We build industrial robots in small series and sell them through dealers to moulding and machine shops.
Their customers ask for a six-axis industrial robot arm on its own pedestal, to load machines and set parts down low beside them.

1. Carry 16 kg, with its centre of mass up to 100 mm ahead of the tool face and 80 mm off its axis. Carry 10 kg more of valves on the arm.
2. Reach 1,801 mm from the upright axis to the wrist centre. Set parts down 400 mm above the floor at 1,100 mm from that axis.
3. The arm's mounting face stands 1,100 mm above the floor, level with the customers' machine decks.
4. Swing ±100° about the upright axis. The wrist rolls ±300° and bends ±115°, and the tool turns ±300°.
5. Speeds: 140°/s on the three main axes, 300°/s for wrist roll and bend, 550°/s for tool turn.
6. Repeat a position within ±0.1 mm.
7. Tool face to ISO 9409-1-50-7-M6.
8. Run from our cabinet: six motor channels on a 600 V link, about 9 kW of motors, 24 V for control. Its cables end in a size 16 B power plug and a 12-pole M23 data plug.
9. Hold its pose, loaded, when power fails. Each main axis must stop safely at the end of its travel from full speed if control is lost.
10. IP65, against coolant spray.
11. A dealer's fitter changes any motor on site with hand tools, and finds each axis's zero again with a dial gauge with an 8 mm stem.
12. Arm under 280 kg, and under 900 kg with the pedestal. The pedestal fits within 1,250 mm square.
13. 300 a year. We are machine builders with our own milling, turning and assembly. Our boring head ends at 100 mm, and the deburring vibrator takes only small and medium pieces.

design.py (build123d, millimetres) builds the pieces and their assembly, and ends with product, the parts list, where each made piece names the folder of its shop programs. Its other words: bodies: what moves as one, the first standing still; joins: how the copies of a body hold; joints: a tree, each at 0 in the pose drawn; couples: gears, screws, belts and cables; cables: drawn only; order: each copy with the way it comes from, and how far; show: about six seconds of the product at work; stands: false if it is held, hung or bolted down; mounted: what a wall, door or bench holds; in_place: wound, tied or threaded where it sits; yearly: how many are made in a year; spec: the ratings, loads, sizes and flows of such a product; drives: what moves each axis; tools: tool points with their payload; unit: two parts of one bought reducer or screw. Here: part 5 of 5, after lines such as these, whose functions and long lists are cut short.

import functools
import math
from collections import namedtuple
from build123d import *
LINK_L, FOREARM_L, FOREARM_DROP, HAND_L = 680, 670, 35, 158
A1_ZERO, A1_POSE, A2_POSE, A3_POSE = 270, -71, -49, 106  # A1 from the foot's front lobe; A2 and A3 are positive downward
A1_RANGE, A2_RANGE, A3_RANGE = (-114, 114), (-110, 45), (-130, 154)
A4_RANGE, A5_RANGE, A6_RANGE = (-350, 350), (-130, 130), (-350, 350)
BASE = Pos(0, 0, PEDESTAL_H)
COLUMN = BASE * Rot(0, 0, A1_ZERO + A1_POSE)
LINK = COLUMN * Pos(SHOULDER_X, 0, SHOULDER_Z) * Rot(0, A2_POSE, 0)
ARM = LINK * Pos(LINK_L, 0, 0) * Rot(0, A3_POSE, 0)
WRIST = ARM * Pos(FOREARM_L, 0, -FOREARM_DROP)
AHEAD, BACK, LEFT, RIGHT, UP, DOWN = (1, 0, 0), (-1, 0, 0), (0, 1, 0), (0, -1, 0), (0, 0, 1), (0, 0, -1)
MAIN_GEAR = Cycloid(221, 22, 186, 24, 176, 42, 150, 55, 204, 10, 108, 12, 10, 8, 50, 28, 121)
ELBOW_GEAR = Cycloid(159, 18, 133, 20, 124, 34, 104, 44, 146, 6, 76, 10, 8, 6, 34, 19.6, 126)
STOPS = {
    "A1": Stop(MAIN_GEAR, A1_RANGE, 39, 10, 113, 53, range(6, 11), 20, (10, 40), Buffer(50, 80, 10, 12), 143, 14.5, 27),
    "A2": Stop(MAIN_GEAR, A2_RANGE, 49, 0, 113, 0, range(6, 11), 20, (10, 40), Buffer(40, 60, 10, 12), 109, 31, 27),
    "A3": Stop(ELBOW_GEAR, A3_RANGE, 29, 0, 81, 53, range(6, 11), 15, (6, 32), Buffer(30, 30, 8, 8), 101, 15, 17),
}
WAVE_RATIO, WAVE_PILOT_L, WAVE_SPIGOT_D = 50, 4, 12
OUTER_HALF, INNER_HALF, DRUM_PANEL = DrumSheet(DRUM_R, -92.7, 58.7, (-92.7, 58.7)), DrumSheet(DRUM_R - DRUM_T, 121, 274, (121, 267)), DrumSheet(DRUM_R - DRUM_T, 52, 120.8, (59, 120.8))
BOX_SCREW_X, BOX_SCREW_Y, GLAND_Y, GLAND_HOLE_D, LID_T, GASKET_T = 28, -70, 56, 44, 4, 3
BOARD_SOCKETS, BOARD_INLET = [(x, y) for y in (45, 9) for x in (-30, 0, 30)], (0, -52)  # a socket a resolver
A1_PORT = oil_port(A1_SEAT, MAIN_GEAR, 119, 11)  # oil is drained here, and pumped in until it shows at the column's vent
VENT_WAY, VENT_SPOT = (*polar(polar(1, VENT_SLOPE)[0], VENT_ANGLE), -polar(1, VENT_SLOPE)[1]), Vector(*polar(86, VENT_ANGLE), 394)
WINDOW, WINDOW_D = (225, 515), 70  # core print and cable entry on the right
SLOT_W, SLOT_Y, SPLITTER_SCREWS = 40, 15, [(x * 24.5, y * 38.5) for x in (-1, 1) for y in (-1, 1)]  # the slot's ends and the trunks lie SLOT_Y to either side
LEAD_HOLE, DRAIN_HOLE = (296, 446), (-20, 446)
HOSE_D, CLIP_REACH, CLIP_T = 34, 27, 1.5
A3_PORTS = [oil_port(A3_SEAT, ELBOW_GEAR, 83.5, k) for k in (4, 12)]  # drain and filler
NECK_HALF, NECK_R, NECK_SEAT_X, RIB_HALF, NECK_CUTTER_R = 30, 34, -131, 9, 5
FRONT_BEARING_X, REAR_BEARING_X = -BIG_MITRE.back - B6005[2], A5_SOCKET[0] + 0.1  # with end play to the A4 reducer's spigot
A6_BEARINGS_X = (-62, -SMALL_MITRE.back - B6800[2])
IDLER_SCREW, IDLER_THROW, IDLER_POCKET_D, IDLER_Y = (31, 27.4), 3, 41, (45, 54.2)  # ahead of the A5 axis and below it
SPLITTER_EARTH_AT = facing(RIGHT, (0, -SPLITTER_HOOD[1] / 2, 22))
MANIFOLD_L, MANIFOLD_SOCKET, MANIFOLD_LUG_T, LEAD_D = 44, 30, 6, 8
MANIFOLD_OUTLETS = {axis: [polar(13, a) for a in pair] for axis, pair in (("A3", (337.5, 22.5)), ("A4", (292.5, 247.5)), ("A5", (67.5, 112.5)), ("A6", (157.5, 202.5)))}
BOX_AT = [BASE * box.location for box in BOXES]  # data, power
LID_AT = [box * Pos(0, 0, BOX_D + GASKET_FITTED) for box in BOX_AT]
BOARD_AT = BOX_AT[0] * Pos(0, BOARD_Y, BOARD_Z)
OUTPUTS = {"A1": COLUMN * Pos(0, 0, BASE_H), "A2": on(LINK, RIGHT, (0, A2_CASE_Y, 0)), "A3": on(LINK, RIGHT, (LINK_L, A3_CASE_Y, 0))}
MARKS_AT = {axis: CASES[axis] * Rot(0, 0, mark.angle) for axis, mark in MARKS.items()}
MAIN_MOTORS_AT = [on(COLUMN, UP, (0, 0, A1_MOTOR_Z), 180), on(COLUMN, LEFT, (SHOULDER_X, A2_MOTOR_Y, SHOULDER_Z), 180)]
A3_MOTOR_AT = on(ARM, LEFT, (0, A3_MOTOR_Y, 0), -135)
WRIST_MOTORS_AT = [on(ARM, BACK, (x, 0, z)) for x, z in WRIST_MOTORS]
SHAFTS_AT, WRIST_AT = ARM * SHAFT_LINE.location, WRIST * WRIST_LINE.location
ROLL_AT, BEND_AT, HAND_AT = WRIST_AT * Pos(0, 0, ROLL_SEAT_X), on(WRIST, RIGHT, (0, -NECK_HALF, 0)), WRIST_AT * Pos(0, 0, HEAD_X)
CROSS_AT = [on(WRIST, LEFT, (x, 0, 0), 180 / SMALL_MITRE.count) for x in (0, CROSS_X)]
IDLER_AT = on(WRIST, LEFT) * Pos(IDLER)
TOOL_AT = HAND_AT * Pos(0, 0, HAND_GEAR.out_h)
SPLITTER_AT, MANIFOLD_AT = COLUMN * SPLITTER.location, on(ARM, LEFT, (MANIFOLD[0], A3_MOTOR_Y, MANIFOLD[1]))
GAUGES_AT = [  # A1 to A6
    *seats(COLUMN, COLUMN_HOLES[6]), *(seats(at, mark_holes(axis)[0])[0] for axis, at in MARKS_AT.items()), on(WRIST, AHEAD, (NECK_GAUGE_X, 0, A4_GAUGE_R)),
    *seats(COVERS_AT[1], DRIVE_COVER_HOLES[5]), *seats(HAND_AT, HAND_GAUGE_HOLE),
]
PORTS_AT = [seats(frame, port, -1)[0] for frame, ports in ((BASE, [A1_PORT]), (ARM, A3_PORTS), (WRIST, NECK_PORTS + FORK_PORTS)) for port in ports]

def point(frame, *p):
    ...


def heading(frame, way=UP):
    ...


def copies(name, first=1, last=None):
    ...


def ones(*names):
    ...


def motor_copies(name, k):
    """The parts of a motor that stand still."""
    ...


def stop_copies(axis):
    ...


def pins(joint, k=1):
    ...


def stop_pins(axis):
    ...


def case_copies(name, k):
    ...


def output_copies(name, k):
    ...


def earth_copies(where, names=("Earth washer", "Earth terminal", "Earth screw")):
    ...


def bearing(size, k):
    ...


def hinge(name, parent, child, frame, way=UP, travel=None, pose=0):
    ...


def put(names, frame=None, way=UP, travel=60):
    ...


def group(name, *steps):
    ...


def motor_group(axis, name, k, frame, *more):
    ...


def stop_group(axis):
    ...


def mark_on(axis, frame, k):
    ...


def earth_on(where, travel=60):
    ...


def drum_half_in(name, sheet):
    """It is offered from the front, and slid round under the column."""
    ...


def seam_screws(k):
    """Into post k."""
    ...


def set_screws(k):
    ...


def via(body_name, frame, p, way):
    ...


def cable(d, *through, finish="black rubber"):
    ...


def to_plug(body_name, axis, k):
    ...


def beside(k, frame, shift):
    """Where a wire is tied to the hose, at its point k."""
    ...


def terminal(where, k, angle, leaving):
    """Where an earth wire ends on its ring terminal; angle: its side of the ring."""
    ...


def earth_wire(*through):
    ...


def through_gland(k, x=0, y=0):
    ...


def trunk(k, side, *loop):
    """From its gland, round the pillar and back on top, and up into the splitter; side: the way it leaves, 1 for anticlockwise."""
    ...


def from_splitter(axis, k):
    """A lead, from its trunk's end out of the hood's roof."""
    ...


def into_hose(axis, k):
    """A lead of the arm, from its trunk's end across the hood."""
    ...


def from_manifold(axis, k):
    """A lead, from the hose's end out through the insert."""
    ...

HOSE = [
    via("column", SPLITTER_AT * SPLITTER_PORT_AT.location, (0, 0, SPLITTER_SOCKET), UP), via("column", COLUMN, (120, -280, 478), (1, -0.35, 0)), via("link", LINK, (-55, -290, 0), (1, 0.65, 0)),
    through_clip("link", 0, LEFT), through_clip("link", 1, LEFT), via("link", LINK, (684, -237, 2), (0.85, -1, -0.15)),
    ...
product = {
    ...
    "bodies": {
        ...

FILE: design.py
        "link": [
            *ones("Link arm", "A3 dowel", "Shoulder O-ring", "Elbow O-ring"), "Main dowel-2", *output_copies("Main reducer", 2), *output_copies("A3 reducer", 1), *copies("Shoulder screw", 1, 10), *copies("Elbow screw", 1, 8),
            *copies("Main washer", 11, 20), *copies("Elbow washer", 1, 8), *copies("Hose clip", 1, 2), *copies("Clip screw", 1, 2), *copies("Notch pin", 2, 3), *earth_copies("link"),
        ],
        "arm": [
            *ones("Arm housing", "A3 O-ring", "A3 pinion seal", "A3 mastering plate", "Harness manifold", "Manifold screw", "Motor plate", "Guide ring", "Wrist dowel", "Wrist housing", "A4 reducer case"),
            *case_copies("A3 reducer", 1), *copies("A3 case screw", 1, 11), *stop_copies("A3"), *copies("A3 stop screw", 1, 5), *motor_copies("A3 motor", 1), *copies("A3 motor screw", 1, 4),
            *(name for k in (1, 2, 3) for name in motor_copies("Wrist motor", k)), *copies("Wrist motor screw", 1, 12), *copies("Resolver plug", 2, 5), *copies("Power plug", 2, 5), *copies("Arm belt", 1, 2),
            *copies("Long plate screw", 1, 4), *copies("Short plate screw", 1, 4), *copies("Hose clip", 3, 4), *copies("Clip screw", 3, 4), *copies("Wrist screw", 1, 12), *copies("A4 case screw", 1, 8),
            *pins("Plate"), *copies("Port plug", 2, 3), *copies("Window plug", 1, 2), *copies("Outer ring 6908", 1, 2), "Outer ring 6806-3", "Gauge cartridge-3",
            *stop_pins("A3"), *copies("Mastering plate screw", 3, 4), *pins("Mastering plate", 2), "Gauge cap-3", *earth_copies("arm"),
        ],
        "neck": [
            *ones("Wrist neck", "A4 reducer output", "Blanking plug", "Outer spacer", "Spacer O-ring", "A5 pinion seal", "Bearing cartridge", "Cartridge shim", "A5 reducer case"),
            "Gauge cartridge-4", "Gauge cap-4", "Notch pin-4", "Inner ring 6806-2", "Wrist dowel-2", "Small seal-2", *copies("Neck screw", 1, 8), *copies("Port plug", 4, 5),
            *copies("A5 bumper", 1, 2), *copies("Outer ring 6005", 1, 2), *copies("Outer ring 6800", 3, 4), *copies("Wave case screw", 1, 8),
        ],
        "head": [
            *ones("Swivel fork", "Belt cover", "Cover plug", "Drive cover", "A5 reducer output", "A6 reducer case", "Wrist belt", "Cartridge screw", "Idler bush", "Idler screw", "Inner ring 6002"),
            "Outer ring 6806-2", "Bearing cartridge-2", "Cartridge shim-2", "Small seal-3", "Wrist dowel-3", *copies("Outer ring 6800", 5, 6), *copies("Gauge cartridge", 5, 6), *copies("Gauge cap", 5, 6), *copies("Port plug", 6, 7),
            *copies("Cover screw", 1, 10), *pins("Cover"), *copies("Wave output screw", 1, 8), *copies("Wrist cap", 1, 2), *copies("Cap screw", 1, 8), *copies("Wave case screw", 9, 16),
        ],
        "flange": [*ones("Tool flange", "A6 reducer output"), "Wrist dowel-4", *copies("Wave output screw", 9, 14)],
        "A1 rotor": ones("Main motor rotor", "A1 pinion", "Main pinion screw"),
        "A2 rotor": ["Main motor rotor-2", "A2 pinion-1", "Main pinion screw-2"],
        "A3 rotor": ones("A3 motor rotor", "A3 pinion", "Pinion screw seal", "A3 pinion screw"),
        **{f"A{3 + k} rotor": [f"Wrist motor rotor-{k}", f"Motor pulley-{k}", f"Hub screw-{k}", f"Pulley rim-{k}"] for k in (1, 2)},
        "A4 shaft": [*ones("A4 wave generator", "A4 drive shaft", "A4 pulley", "Large rim", "Pulley spacer", "Outer ring 6806", "Outer ring 6704"), *copies("Inner ring 6908", 1, 2)],
        "A5 shaft": [
            *ones("A5 pinion shaft", "A5 drive shaft", "Inner ring 6704", "Outer ring 6700", "A5 pulley", "Inner ring 6806", "Large mitre gear", "Small seal", "Seal ring"), "Inner ring 6806-3", "Large rim-2",
            *copies("Mitre screw", 1, 2), *copies("Inner ring 6005", 1, 2), *copies("Outer ring 6800", 1, 2),
        ],
        "A5 input": ["A5 wave generator-1", "Gear shim-1", "Large mitre gear-2", *copies("Mitre screw", 3, 4)],
        "A6 shaft": [*ones("A6 pinion shaft", "A6 drive shaft", "Inner ring 6700", "Coupling sleeve", "Inner spacer", "Small mitre gear", "Cross pin"), "Wrist motor rotor-3", "Hub screw-3", *copies("Inner ring 6800", 1, 2)],
        **{f"cross shaft {k}": [
            *(f"{name}-{k}" for name in ("Cross shaft", "Key", "Wrist pulley", "Pulley washer", "Pulley screw")), f"Small mitre gear-{k + 1}", f"Cross pin-{k + 1}",
            *copies("Inner ring 6800", 2 * k + 1, 2 * k + 2), *copies("Pulley rim", 2 * k + 1, 2 * k + 2),
        ] for k in (1, 2)},
        "A6 input": ["A6 wave generator-1", "Small mitre gear-4", "Cross pin-4"],
        "idler": ["Outer ring 6002-1"],
    },
    # Every screw is set with threadlocker, and the wrist's and the motor plate's faces with liquid gasket.
    "joins": [
        *([f"Pedestal shell-{k}", plate, "weld"] for k in (1, 2) for plate in ones("Floor plate", "Top plate")),  # MIG fillets
        ["Pedestal shell-1", "Pedestal shell-2", "weld"],
        *([f"{half} drum band-1", f"{half} drum half-1", "glue"] for half in ("Inner", "Outer")), ["Rear drum band-1", "Drum panel-1", "glue"],
        *([a, b, "glue"] for a, b in (  # retaining compound
            ("Large mitre gear-1", "A5 pinion shaft-1"), ("Large mitre gear-2", "A5 wave generator-1"), ("Guide ring-1", "Arm housing-1"),
            ("Outer ring 6704-1", "A4 drive shaft-1"), ("Outer ring 6700-1", "A5 drive shaft-1"), ("Outer ring 6806-1", "A4 pulley-1"), *((name, "Arm housing-1") for name in copies("Outer ring 6908", 1, 2)),
            *((name, "A5 pinion shaft-1") for name in copies("Outer ring 6800", 1, 2)), *((f"Outer ring 6800-{k}", f"Bearing cartridge-{(k - 1) // 2}") for k in (3, 4, 5, 6)),
            *zip(ones("A4 drive shaft", "A5 drive shaft"), ones("A4 pulley", "A5 pulley")), *zip(copies("Motor pulley", 1, 2), copies("Wrist motor rotor", 1, 2)),
        )),
        # Round dowels and pins are m6 in H7 but drawn at their nominal size, and what is pressed into aluminium or a reducer's case also gets retaining compound
        *([a, b, "press"] for a, b in (
            *((name, "Top plate-1") for name in ones("Foot dowel", "Diamond pin")), *((name, "Base frame-1") for name in ("Mastering post dowel-1", "Diamond pin-2")),
            *zip(copies("Gauge cap", 1, 6), copies("Gauge cartridge", 1, 6)), *((name, "Arm housing-1") for name in pins("Plate")), *((name, "Swivel fork-1") for name in pins("Cover")),
            *((f"Main dowel-{k}", f"Main reducer output-{k}") for k in (1, 2)), ("A3 dowel-1", "A3 reducer output-1"), ("A3 pinion seal-1", "Arm housing-1"), ("Grommet-1", "Column-1"),
            *((pin, case) for axis, case in zip(STOPS, copies("Main reducer case", 1, 2) + ones("A3 reducer case")) for pin in stop_pins(axis)),
            *((pin, casting) for k, casting in enumerate(ones("Column", "Arm housing"), 1) for pin in pins("Mastering plate", k)),
            *zip(copies("Wrist dowel", 1, 4), ones("Arm housing", "Wrist neck", "A5 reducer output", "A6 reducer output")),
            *zip(copies("Gauge cartridge", 1, 6), ones("Column", "A2 mastering plate", "A3 mastering plate", "Wrist neck", "Drive cover", "A6 reducer case")),
            *zip(copies("Notch pin", 1, 4), ones("Mastering post", "Link arm", "Link arm", "A5 reducer case")),
            *zip(copies("Small seal", 1, 3), ["A5 pinion shaft-1", *copies("Bearing cartridge", 1, 2)]), ("A5 pinion seal-1", "Outer spacer-1"),
            *zip(copies("Pulley rim", 1, 6), copies("Motor pulley", 1, 2) + sorted(2 * copies("Wrist pulley", 1, 2))), *zip(copies("Large rim", 1, 2), ones("A4 pulley", "A5 pulley")),
            *((name, "A4 pulley-1") for name in copies("Inner ring 6908", 1, 2)), *((f"Inner ring 6806-{k}", "A5 pulley-1") for k in (1, 3)), ("Inner ring 6002-1", "Idler bush-1"),
            ("Outer ring 6806-2", "Swivel fork-1"), ("Bearing cartridge-1", "Wrist neck-1"), ("Bearing cartridge-2", "Swivel fork-1"),
            *((name, "A5 pinion shaft-1") for name in copies("Inner ring 6005", 1, 2)), *((f"Cross pin-{k}", f"Small mitre gear-{k}") for k in (1, 2, 3, 4)),
            *((name, "Wrist neck-1") for name in copies("A5 bumper", 1, 2)),
        )),
    ],
    "joints": [
        hinge("A1", "base", "column", OUTPUTS["A1"], UP, A1_RANGE, A1_POSE),
        hinge("A2", "column", "link", OUTPUTS["A2"], DOWN, A2_RANGE, A2_POSE),  # the link arm would strike the top plate at 73 degrees, and the lower buffer needs room to give before that
        hinge("A3", "link", "arm", OUTPUTS["A3"], DOWN, A3_RANGE, A3_POSE),
        hinge("A4", "arm", "neck", ROLL_AT, UP, A4_RANGE),
        hinge("A5", "neck", "head", WRIST, LEFT, A5_RANGE),
        hinge("A6", "head", "flange", TOOL_AT, UP, A6_RANGE),
        hinge("A1 rotor", "column", "A1 rotor", MAIN_MOTORS_AT[0]),
        hinge("A2 rotor", "column", "A2 rotor", MAIN_MOTORS_AT[1]),
        hinge("A3 rotor", "arm", "A3 rotor", A3_MOTOR_AT),
        hinge("A4 rotor", "arm", "A4 rotor", WRIST_MOTORS_AT[0], DOWN),
        hinge("A5 rotor", "arm", "A5 rotor", WRIST_MOTORS_AT[1], DOWN),
        hinge("A4 shaft", "arm", "A4 shaft", ROLL_AT),
        hinge("A5 shaft", "neck", "A5 shaft", WRIST_AT * Pos(0, 0, FRONT_BEARING_X)),
        hinge("A5 input", "neck", "A5 input", BEND_AT, DOWN),
        hinge("A6 shaft", "neck", "A6 shaft", WRIST_AT * Pos(0, 0, A6_BEARINGS_X[1])),
        hinge("cross shaft 1", "neck", "cross shaft 1", CROSS_AT[0] * Pos(0, 0, NECK_HALF)),
        hinge("cross shaft 2", "head", "cross shaft 2", CROSS_AT[1] * Pos(0, 0, NECK_HALF)),
        hinge("A6 input", "head", "A6 input", HAND_AT),
        hinge("idler", "head", "idler", IDLER_AT * Pos(0, 0, IDLER_Y[0])),
    ],
    "couples": [
        {"follows": "A1 rotor", "drive": "A1", "ratio": MAIN_GEAR.ratio - 1, "between": ["A1 pinion-1", "Main reducer crank-1"], "unit": True},
        {"follows": "A2 rotor", "drive": "A2", "ratio": MAIN_GEAR.ratio, "between": ["A2 pinion-1", "Main reducer crank-4"], "unit": True},
        {"follows": "A3 rotor", "drive": "A3", "ratio": -ELBOW_GEAR.ratio, "between": ["A3 pinion-1", "A3 reducer crank-1"], "unit": True},
        {"follows": "A4 shaft", "drive": "A4", "ratio": -WAVE_RATIO, "between": ["A4 wave generator-1", "A4 reducer output-1"], "unit": True},
        {"follows": "A4 rotor", "drive": "A4 shaft", "between": ["Motor pulley-1", "A4 pulley-1"], "belt": "Arm belt-1"},
        {"follows": "A5 input", "drive": "A5", "ratio": -WAVE_RATIO, "between": ["A5 wave generator-1", "A5 reducer output-1"], "unit": True},
        {"follows": "A5 shaft", "drive": "A5 input", "ratio": -1, "between": ["Large mitre gear-1", "Large mitre gear-2"]},
        {"follows": "A5 rotor", "drive": "A5 shaft", "between": ["Motor pulley-2", "A5 pulley-1"], "belt": "Arm belt-2"},
        {"follows": "A6 input", "drive": "A6", "ratio": -WAVE_RATIO, "between": ["A6 wave generator-1", "A6 reducer output-1"], "unit": True},
        {"follows": "cross shaft 2", "drive": "A6 input", "ratio": -1, "between": ["Small mitre gear-3", "Small mitre gear-4"]},
        {"follows": "cross shaft 1", "drive": "cross shaft 2", "between": ["Wrist pulley-1", "Wrist pulley-2"], "belt": "Wrist belt-1"},
        {"follows": "idler", "drive": "cross shaft 2", "between": ["Outer ring 6002-1", "Wrist pulley-2"], "belt": "Wrist belt-1", "crossed": True},
        {"follows": "A6 shaft", "drive": "cross shaft 1", "ratio": 1, "between": ["Small mitre gear-1", "Small mitre gear-2"]},
    ],
    "drives": [
        {"joint": "A1", "by": ones("Main motor stator", "Main motor rotor"), "rated": 900, "peak": 2400, "speed": 156, "brake": True},
        {"joint": "A2", "by": ["Main motor stator-2", "Main motor rotor-2"], "rated": 900, "peak": 2400, "speed": 156, "brake": True},
        {"joint": "A3", "by": ones("A3 motor stator", "A3 motor rotor"), "rated": 410, "peak": 1000, "speed": 156, "brake": True},
        {"joint": "A4", "by": ones("Wrist motor stator", "Wrist motor rotor"), "rated": 51, "peak": 127, "speed": 330, "brake": True},
        {"joint": "A5", "by": ["Wrist motor stator-2", "Wrist motor rotor-2"], "rated": 53, "peak": 151, "speed": 330, "brake": True, "with": "A4"},
        {"joint": "A6", "by": ["Wrist motor stator-3", "Wrist motor rotor-3"], "rated": 33, "peak": 73, "speed": 615, "brake": True, "with": "A4"},  # and with A5
    ],
    "tools": [{"on": "Tool flange-1", "at": point(WRIST, HAND_L, 0, 0), "payload_kg": 16}],
    # Supply, all from the cabinet, where stop button, guard and enabling switch take the torque off and drop the brakes:
    #   motor connector: six three-phase channels of 400 V AC from a 600 V link (A1, A2 16 A peak, A3 10 A, A4 to A6 4 A) and 24 V, 4 A for the six brakes;
    #     power trunk, splitter (leads to A1 and A2), hose, manifold (leads to A3 to A6), the front plug of each motor.
    #   data connector: 24 V, 0.5 A and the RS-485 pair, to the resolver board, which makes its own 12, 5 and 3.3 V and has a converter and a bridge driver for each resolver;
    #     six sockets on the board, each with excitation, sine, cosine and winding temperature in screened pairs; resolver trunk, splitter, hose, manifold, the rear plug of each motor.
    #   earth, 4 mm2, every wire under a screw of its own: motor connector to its box; box to base and on to the pedestal; box through the trunk to the column, and along the hose to link arm and arm.
    #     Each motor's lead has an earth core besides.
    "cables": [
        cable(5, via("base", LID_AT[0], (0, 0, LID_T - 8), DOWN), via("base", BOARD_AT, (*BOARD_INLET, 9), (0, -1, -0.6))),
        *(cable(3, via("base", BOARD_AT, (x, y, 9), UP), *(via("base", BOX_AT[0], (x / 4, GLAND_Y + (y - 27) / 4, z), DOWN) for z in (28, 0))) for x, y in BOARD_SOCKETS),
        *(cable(5, via("base", LID_AT[1], (x, y, LID_T - 16), DOWN), via("base", BOX_AT[1], (x * 0.9, GLAND_Y + (y - 5) / 4, 0), DOWN)) for x in (-9, 0, 9) for y in (-10, 20)),
        trunk(1, -1, (-15, 168, 72, 1, 0), (-53, 168, 184, 0, 1), (-15, 168, 296, -1, 0), (28, 163, 296, -1, 0)),
        trunk(0, 1, (176, 166, 80, 1, -0.1), (212, 168, 186, 0, 1), (174, 168, 296, -1, 0), (110, 166, 296, -1, 0)),
        *(cable(LEAD_D, *into_hose(axis, k)) for axis in MANIFOLD_OUTLETS for k in (0, 1)),
        cable(HOSE_D, *HOSE),
        *(cable(*from_splitter("A1", k), via("column", COLUMN, p, way), to_plug("column", "A1", k)) for k, p, way in ((0, (-150, -75, 665), (0, 1, 0.4)), (1, (-165, -70, 605), (-0.1, 1, 0.3)))),
        *(cable(*from_splitter("A2", k), via("column", COLUMN, (-50, -190, 566 + dz), (1, -0.1, 0)), via("column", COLUMN, (120, -178, 530 + dz), (1, 0.25, -0.15)),
                via("column", COLUMN, (WINDOW[0], -88, WINDOW[1] + dz), (0.3, 1, 0)), via("column", COLUMN, (LEAD_HOLE[0], 55, LEAD_HOLE[1] + dz), LEFT), to_plug("column", "A2", k)) for k, dz in ((0, -6), (1, 5))),
        *(cable(LEAD_D, *from_manifold("A3", k), via("arm", ARM, p, LEFT), to_plug("arm", "A3", k)) for k, p in ((0, (-140, 165, -28)), (1, (-128, 134, -6)))),
        *(cable(LEAD_D, *from_manifold("A4", k), via("arm", ARM, (x, y, -75), DOWN), to_plug("arm", "A4", k)) for k, x, y in ((0, -122, 80), (1, -104, 66))),
        *(cable(LEAD_D, *from_manifold(axis, k), to_plug("arm", axis, k)) for axis in ("A5", "A6") for k in (0, 1)),
        earth_wire(via("base", LID_AT[1], (13, 22, LID_T - 16), DOWN), terminal("box", 0, -100, False)),
        earth_wire(terminal("box", 1, 170, True), via("base", BOX_AT[1], (8, GLAND_Y + 10, 0), DOWN)),
        earth_wire(terminal("box", 2, 60, True), *through_gland(1, -10.2, 10.2), via("base", BASE, (50, 160, 190), BACK), via("base", BASE, (24, 160, 110), DOWN), terminal("base", 0, 0, False)),
        earth_wire(terminal("base", 1, 0, True), terminal("pedestal", 0, 180, False)),
        earth_wire(via("column", SPLITTER_AT, (0, -SLOT_Y - 11, 0), UP), via("column", SPLITTER_AT * SPLITTER_EARTH_AT.location, (0, 0, 0), UP), terminal("column", 0, -55, False)),
        earth_wire(terminal("column", 1, -20, True), beside(1, COLUMN, (8, 22, 0)), beside(2, LINK, (-10, 22, -8)), terminal("link", 0, 180, False)),
        earth_wire(terminal("link", 1, 0, True), beside(5, LINK, (0, 3, -20)), beside(6, ARM, (6, 19, -1)), beside(7, ARM, (-14, 14, -6)), beside(8, ARM, (-13, 0, -16)),
                   via("arm", ARM, (170, -50, 50), (-0.5, 0, -1)), terminal("arm", 0, 90, False)),
    ],
    "order": [
        put("Floor plate-1"),
        put("Pedestal shell-1", BASE, AHEAD), put("Pedestal shell-2", BASE, BACK), put("Top plate-1", BASE), put(ones("Foot dowel", "Diamond pin"), BASE), *earth_on("pedestal"),
        group("base", put("Base frame-1"), put(copies("Drum post", 1, 4), BASE), put(copies("Post screw", 1, 4), BASE, DOWN, 80), put("Port plug-1", BASE, A1_PORT.way, 20),
              put(["Mastering post dowel-1", "Diamond pin-2"], BASE, LEFT), *earth_on("base")),
        put("@base", BASE), put(copies("Foot washer", 1, 3), BASE), put(copies("Foot bolt", 1, 3), BASE, UP, 90),
        group("A1 reducer", put(case_copies("Main reducer", 1) + output_copies("Main reducer", 1)), {"put": ["Main O-ring-1"], "in_place": "opened"}, put(["Main dowel-1", *stop_pins("A1")], BASE)),
        put("@A1 reducer", BASE), stop_group("A1"), put("@A1 stop", BASE), put(copies("Main case screw", 1, 11) + copies("Main stop screw", 1, 5), BASE, UP, 90),
        put("Drum panel-1", BASE, LEFT), *seam_screws(4),
        group("mastering post", put("Mastering post-1"), put("Notch pin-1", BASE)), put("@mastering post", BASE, LEFT), put(copies("Mastering post screw", 1, 2), BASE, LEFT),
        group("column", put("Column-1"), put("Face O-ring-1", BASE, DOWN, 30), put("Vent plug-1", COLUMN, VENT_WAY, 15)),
        put("@column", BASE, UP, 100), put(copies("Main washer", 1, 10), BASE, UP, 240), put(copies("Column screw", 1, 10), BASE, UP, 240),
        put(ones("Oil plug", "Gauge cartridge"), BASE), put("Oil plug-2", BASE, DOWN), put("Grommet-1", COLUMN, LEFT, 30), *earth_on("column"),
        *(group(f"{axis} mark", put(f"{axis} mastering plate-1"), put(f"Gauge cartridge-{axis[1]}", at, DOWN)) for axis, at in MARKS_AT.items()),
        group("A2 reducer", put(case_copies("Main reducer", 2) + output_copies("Main reducer", 2)), {"put": ["Main O-ring-2"], "in_place": "opened"}, put(["Main dowel-2", *stop_pins("A2")], COLUMN, RIGHT)),
        *mark_on("A2", COLUMN, 1), put("@A2 reducer", COLUMN, RIGHT), put(copies("Main case screw", 12, 22), COLUMN, RIGHT, 90),
        stop_group("A2"), put("@A2 stop", COLUMN, RIGHT), put(copies("Main stop screw", 6, 10), COLUMN, RIGHT, 100),
        put("Flange O-ring-1", COLUMN, LEFT), put("Motor flange-1", COLUMN, LEFT), put(copies("Flange screw", 1, 8), COLUMN, LEFT, 120),
        put("Face O-ring-2", BASE, UP, 200), put("Face O-ring-3", COLUMN, LEFT),
        motor_group("A1", "Main motor", 1, MAIN_MOTORS_AT[0], put("A1 pinion-1", BASE, DOWN, 70), put("Main pinion screw-1", BASE, DOWN, 100)),
        put("@A1 motor", BASE, UP, 320), put(copies("Main motor screw", 1, 4), BASE, UP, 260),
        motor_group("A2", "Main motor", 2, MAIN_MOTORS_AT[1], put("A2 pinion-1", COLUMN, RIGHT, 70), put("Main pinion screw-2", COLUMN, RIGHT, 160)),
        put("@A2 motor", COLUMN, LEFT, 200), put(copies("Main motor screw", 5, 8), COLUMN, LEFT, 260),
        group("link arm", put("Link arm-1"), put(copies("Notch pin", 2, 3) + ones("Shoulder O-ring", "Elbow O-ring"), LINK, LEFT), *earth_on("link", 90)),
        put("@link arm", LINK, RIGHT), put(copies("Main washer", 11, 20), LINK, RIGHT, 130), put(copies("Shoulder screw", 1, 10), LINK, RIGHT, 130),

        group(
            "arm", put("Arm housing-1"), put("A3 pinion seal-1", ARM, RIGHT), *(put(f"Port plug-{k}", ARM, port.way, 20) for k, port in enumerate(A3_PORTS, 2)), *earth_on("arm"),
            group("A3 reducer", put(case_copies("A3 reducer", 1) + output_copies("A3 reducer", 1)), {"put": ["A3 O-ring-1"], "in_place": "opened"}, put(["A3 dowel-1", *stop_pins("A3")], ARM, RIGHT)),
            *mark_on("A3", ARM, 2), put("@A3 reducer", ARM, RIGHT), stop_group("A3"), put("@A3 stop", ARM, RIGHT), put(copies("A3 case screw", 1, 11) + copies("A3 stop screw", 1, 5), ARM, RIGHT, 80),
            group("A4 pulley", put("A4 pulley-1"), put("Large rim-1", ARM, AHEAD), put(bearing(6908, 1), ARM, AHEAD), put("Pulley spacer-1", ARM, AHEAD), put(bearing(6908, 2), ARM, AHEAD)),
            group("A5 pulley", put("A5 pulley-1"), put("Large rim-2", ARM, AHEAD), put(bearing(6806, 1), ARM, AHEAD), put(bearing(6806, 3), ARM, BACK)),
            put("@A4 pulley", ARM, BACK, 80), put("Arm belt-1", ARM, BACK), put("@A5 pulley", ARM, BACK), put("Arm belt-2", ARM, BACK),  # the arm stands with its rear end up
            put(pins("Plate"), ARM, BACK), put("Motor plate-1", ARM, BACK), put(copies("Long plate screw", 1, 4) + copies("Short plate screw", 1, 4), ARM, BACK, 70),
            *(step for k in (1, 2) for step in (
                group(f"pulley {k}", put(f"Motor pulley-{k}"), put(f"Pulley rim-{k}", ARM, BACK)),
                motor_group(f"A{3 + k}", "Wrist motor", k, WRIST_MOTORS_AT[k - 1], put(f"@pulley {k}", ARM, AHEAD), put(f"Hub screw-{k}", ARM, AHEAD)),
                put(f"@A{3 + k} motor", ARM, BACK, 90),
            )),
            motor_group("A6", "Wrist motor", 3, WRIST_MOTORS_AT[2], put("Coupling sleeve-1", ARM, AHEAD), put("Hub screw-3", ARM, AHEAD)),
            put("@A6 motor", ARM, BACK, 260), put(copies("Wrist motor screw", 1, 12), ARM, BACK, 220), put(copies("Window plug", 1, 2), ARM, RIGHT, 20),
        ),
        put("@arm", LINK, LEFT), put(copies("Elbow washer", 1, 8), LINK, RIGHT, 130), put(copies("Elbow screw", 1, 8), LINK, RIGHT, 130),
        motor_group("A3", "A3 motor", 1, A3_MOTOR_AT, put("A3 pinion-1", ARM, RIGHT), put("Pinion screw seal-1", ARM, RIGHT, 80), put("A3 pinion screw-1", ARM, RIGHT, 120)),
        put("@A3 motor", ARM, LEFT, 160), put(copies("A3 motor screw", 1, 4), ARM, LEFT, 220),
        *(group(f"{axis} drive", put(f"{axis} drive shaft-1"), put(bearing(size, 1), ARM, AHEAD, 380)) for axis, size in (("A4", 6704), ("A5", 6700))),
        put("A6 drive shaft-1", ARM, AHEAD, 620), put("@A5 drive", ARM, AHEAD, 710), put("@A4 drive", ARM, AHEAD, 690), put(ones("Guide ring", "Wrist dowel"), ARM, AHEAD, 150),
        *(group(
            f"cartridge {k}", put(f"Cross shaft-{k}"), put(bearing(6800, 2 * k + 1), WRIST, RIGHT), put(f"Small mitre gear-{k + 1}", WRIST, RIGHT), put(f"Cross pin-{k + 1}", CROSS_AT[k - 1], AHEAD, 20),
            put(f"Bearing cartridge-{k}", WRIST, LEFT), put(f"Small seal-{k + 1}", WRIST, LEFT), put(bearing(6800, 2 * k + 2), WRIST, LEFT), put(f"Key-{k}", CROSS_AT[k - 1], LEFT, 10),
            put(f"Cartridge shim-{k}", WRIST, RIGHT),
        ) for k in (1, 2)),
        *(group(f"wrist pulley {k}", put(f"Wrist pulley-{k}"), put(f"Pulley rim-{2 * k + 1}", WRIST, RIGHT), put(f"Pulley rim-{2 * k + 2}", WRIST, LEFT)) for k in (1, 2)),
        group("belt drive", put("@wrist pulley 1"), put("@wrist pulley 2", WRIST, LEFT), {"put": ["Wrist belt-1"], "in_place": "wound"}),  # both go on their shafts with the belt round them
        group("idler", put("Idler bush-1"), put(bearing(6002, 1), WRIST, LEFT)),
        group(
            "A6 pinion", put("A6 pinion shaft-1"), put("Small seal-1", WRIST, AHEAD), put("Seal ring-1", WRIST, AHEAD), put(bearing(6800, 1), WRIST, AHEAD), put("Inner spacer-1", WRIST, AHEAD),
            put(bearing(6800, 2), WRIST, AHEAD), put("Small mitre gear-1", WRIST, AHEAD), put("Cross pin-1", WRIST, LEFT, 20),
        ),
        group(
            "pinions", put("A5 pinion shaft-1"), put(bearing(6005, 1), WRIST, AHEAD), put("Large mitre gear-1", WRIST, AHEAD), *set_screws(1),
            group("spacer", put("Outer spacer-1"), put("A5 pinion seal-1", WRIST, AHEAD), {"put": ["Spacer O-ring-1"], "in_place": "opened"}),
            put("@spacer", WRIST, BACK, 110), put(bearing(6005, 2), WRIST, BACK), put("@A6 pinion", WRIST, AHEAD, 110),
        ),
        group("A4 reducer", put(ones("A4 reducer case", "A4 reducer output", "A4 wave generator")), put("Wrist housing-1", WRIST, BACK, 100), put(copies("A4 case screw", 1, 8), WRIST, BACK)),
        group(
            "A5 reducer", put(ones("A5 reducer case", "A5 reducer output", "A5 wave generator")), put(["Notch pin-4", "Wrist dowel-3"], WRIST, RIGHT),
            put("Gear shim-1", WRIST, LEFT), put("Large mitre gear-2", WRIST, LEFT), *set_screws(2),
        ),
        group(
            "A6 reducer", put(ones("A6 reducer case", "A6 reducer output", "A6 wave generator")), put("Wrist dowel-4", WRIST, AHEAD), put("Gauge cartridge-6", GAUGES_AT[5]),
            put("Small mitre gear-4", WRIST, BACK), put("Cross pin-4", WRIST, LEFT, 20),
        ),
        group("drive cover", put("Drive cover-1"), put("Gauge cartridge-5", WRIST, RIGHT)),
        group(
            "wrist", put("Wrist neck-1"), put(["Gauge cartridge-4", "Blanking plug-1"], WRIST, AHEAD, 30), put("A5 bumper-1", WRIST, UP, 10), put("A5 bumper-2", WRIST, DOWN, 10),
            put("@pinions", WRIST, BACK, 140), put("Wrist dowel-2", WRIST, BACK), put("@A4 reducer", WRIST, BACK), put(copies("Neck screw", 1, 8), WRIST, AHEAD, 40),
            put("Swivel fork-1", WRIST, AHEAD, 130), put(["@cartridge 1"], WRIST, LEFT), put(["@cartridge 2"], WRIST, LEFT), put("Cartridge screw-1", WRIST, AHEAD, 30), put(bearing(6806, 2), WRIST, LEFT),
            put("@A5 reducer", WRIST, RIGHT), put(copies("Wave case screw", 1, 8), WRIST, RIGHT), put(pins("Cover"), WRIST, RIGHT), put("@drive cover", WRIST, RIGHT),
            put(copies("Wave output screw", 1, 8) + copies("Cover screw", 7, 10), WRIST, RIGHT), put("Wrist cap-2", WRIST, RIGHT), put(copies("Cap screw", 5, 8), WRIST, RIGHT),
            put("@belt drive", WRIST, LEFT), put(copies("Pulley washer", 1, 2), WRIST, LEFT), put(copies("Pulley screw", 1, 2), WRIST, LEFT), put("@idler", WRIST, LEFT), put("Idler screw-1", WRIST, LEFT),
            put("Belt cover-1", WRIST, LEFT), put(copies("Cover screw", 1, 6), WRIST, LEFT), put(ones("Wrist cap", "Cover plug"), WRIST, LEFT), put(copies("Cap screw", 1, 4), WRIST, LEFT),
            put("@A6 reducer", WRIST, AHEAD), put(copies("Wave case screw", 9, 16), WRIST, AHEAD), put("Tool flange-1", WRIST, AHEAD), put(copies("Wave output screw", 9, 14), WRIST, AHEAD),
            *(put(f"Port plug-{k}", at, UP, 20) for k, at in enumerate(PORTS_AT[3:], 4)),
        ),
        put("@wrist", ARM, AHEAD, 180), *({"put": copies("Wrist screw", k, k + 5), "path": [[30 * v for v in heading(ARM, AHEAD)], [100 * v for v in heading(ARM, way)]]} for k, way in ((1, UP), (7, DOWN))),
        put("Harness splitter-1", BASE, UP, 120), put(copies("Splitter screw", 1, 4), BASE, UP, 110), put("Harness manifold-1", ARM, LEFT, 40), put("Manifold screw-1", ARM, LEFT),
        put(copies("Hose clip", 1, 2), LINK, RIGHT, 90), put(copies("Clip screw", 1, 2), LINK, RIGHT, 100), put(copies("Hose clip", 3, 4), ARM), put(copies("Clip screw", 3, 4), ARM),
        *(step for k in (1, 2) for step in (group(f"box {k}", put(f"Junction box-{k}"), put(f"Cable gland-{k}", BASE, RIGHT), put(f"Gland nut-{k}", BASE, LEFT)), put(f"@box {k}", BASE, LEFT, 100))),
        put(copies("Bonded seal", 1, 4), BASE, LEFT, 80), put(copies("Box screw", 1, 4), BASE, LEFT, 100), *earth_on("box", 80),
        put("Resolver board-1", BASE, LEFT), put(copies("Board screw", 1, 4), BASE, LEFT), put(copies("Box gasket", 1, 2), BASE, LEFT), put(copies("Gasket spacer", 1, 8), BASE, LEFT),
        put(ones("Data lid", "Power lid"), BASE, LEFT), put(ones("Data connector", "Motor connector"), BASE, LEFT),
        put(copies("Lid screw", 1, 8) + copies("Data connector screw", 1, 4) + copies("Motor connector screw", 1, 4), BASE, LEFT),
        drum_half_in("Inner drum half-1", INNER_HALF), drum_half_in("Outer drum half-1", OUTER_HALF), *(step for k in (1, 2, 3) for step in seam_screws(k)),  # once the trunks' loop is laid
        *({"put": [band], "in_place": "wound"} for band in ones("Inner drum band", "Outer drum band", "Rear drum band")),
        *(put(f"Gauge cap-{k}", at, UP, 10) for k, at in enumerate(GAUGES_AT, 1)),  # once the axes are mastered
    ],
    "show": [
        {"move": {"A2": 45, "A3": -25, "A5": 20}, "seconds": 1.2},
        {"move": {"A2": -30, "A3": -35, "A5": 70, "A6": 90}, "seconds": 1.2},
        {"move": {"A1": 130, "A4": 90, "A5": 45}, "seconds": 1.6},
        {"move": {"A2": 25, "A3": -60, "A4": 0, "A5": 65, "A6": -180}, "seconds": 1.4},
        {"move": {"A1": 0, "A2": 0, "A3": 0, "A5": 0, "A6": 0}, "seconds": 1.6},
    ],
    "stands": False,
    "mounted": ["Floor plate-1"],
    "spec": {"grams": 246000 + 512000, "volts": 600, "watts": 9000, "ip": 65, "mates": [["Tool flange-1", "PCD 50"]]},  # the robot, and the pedestal, whose mass is an estimate
}
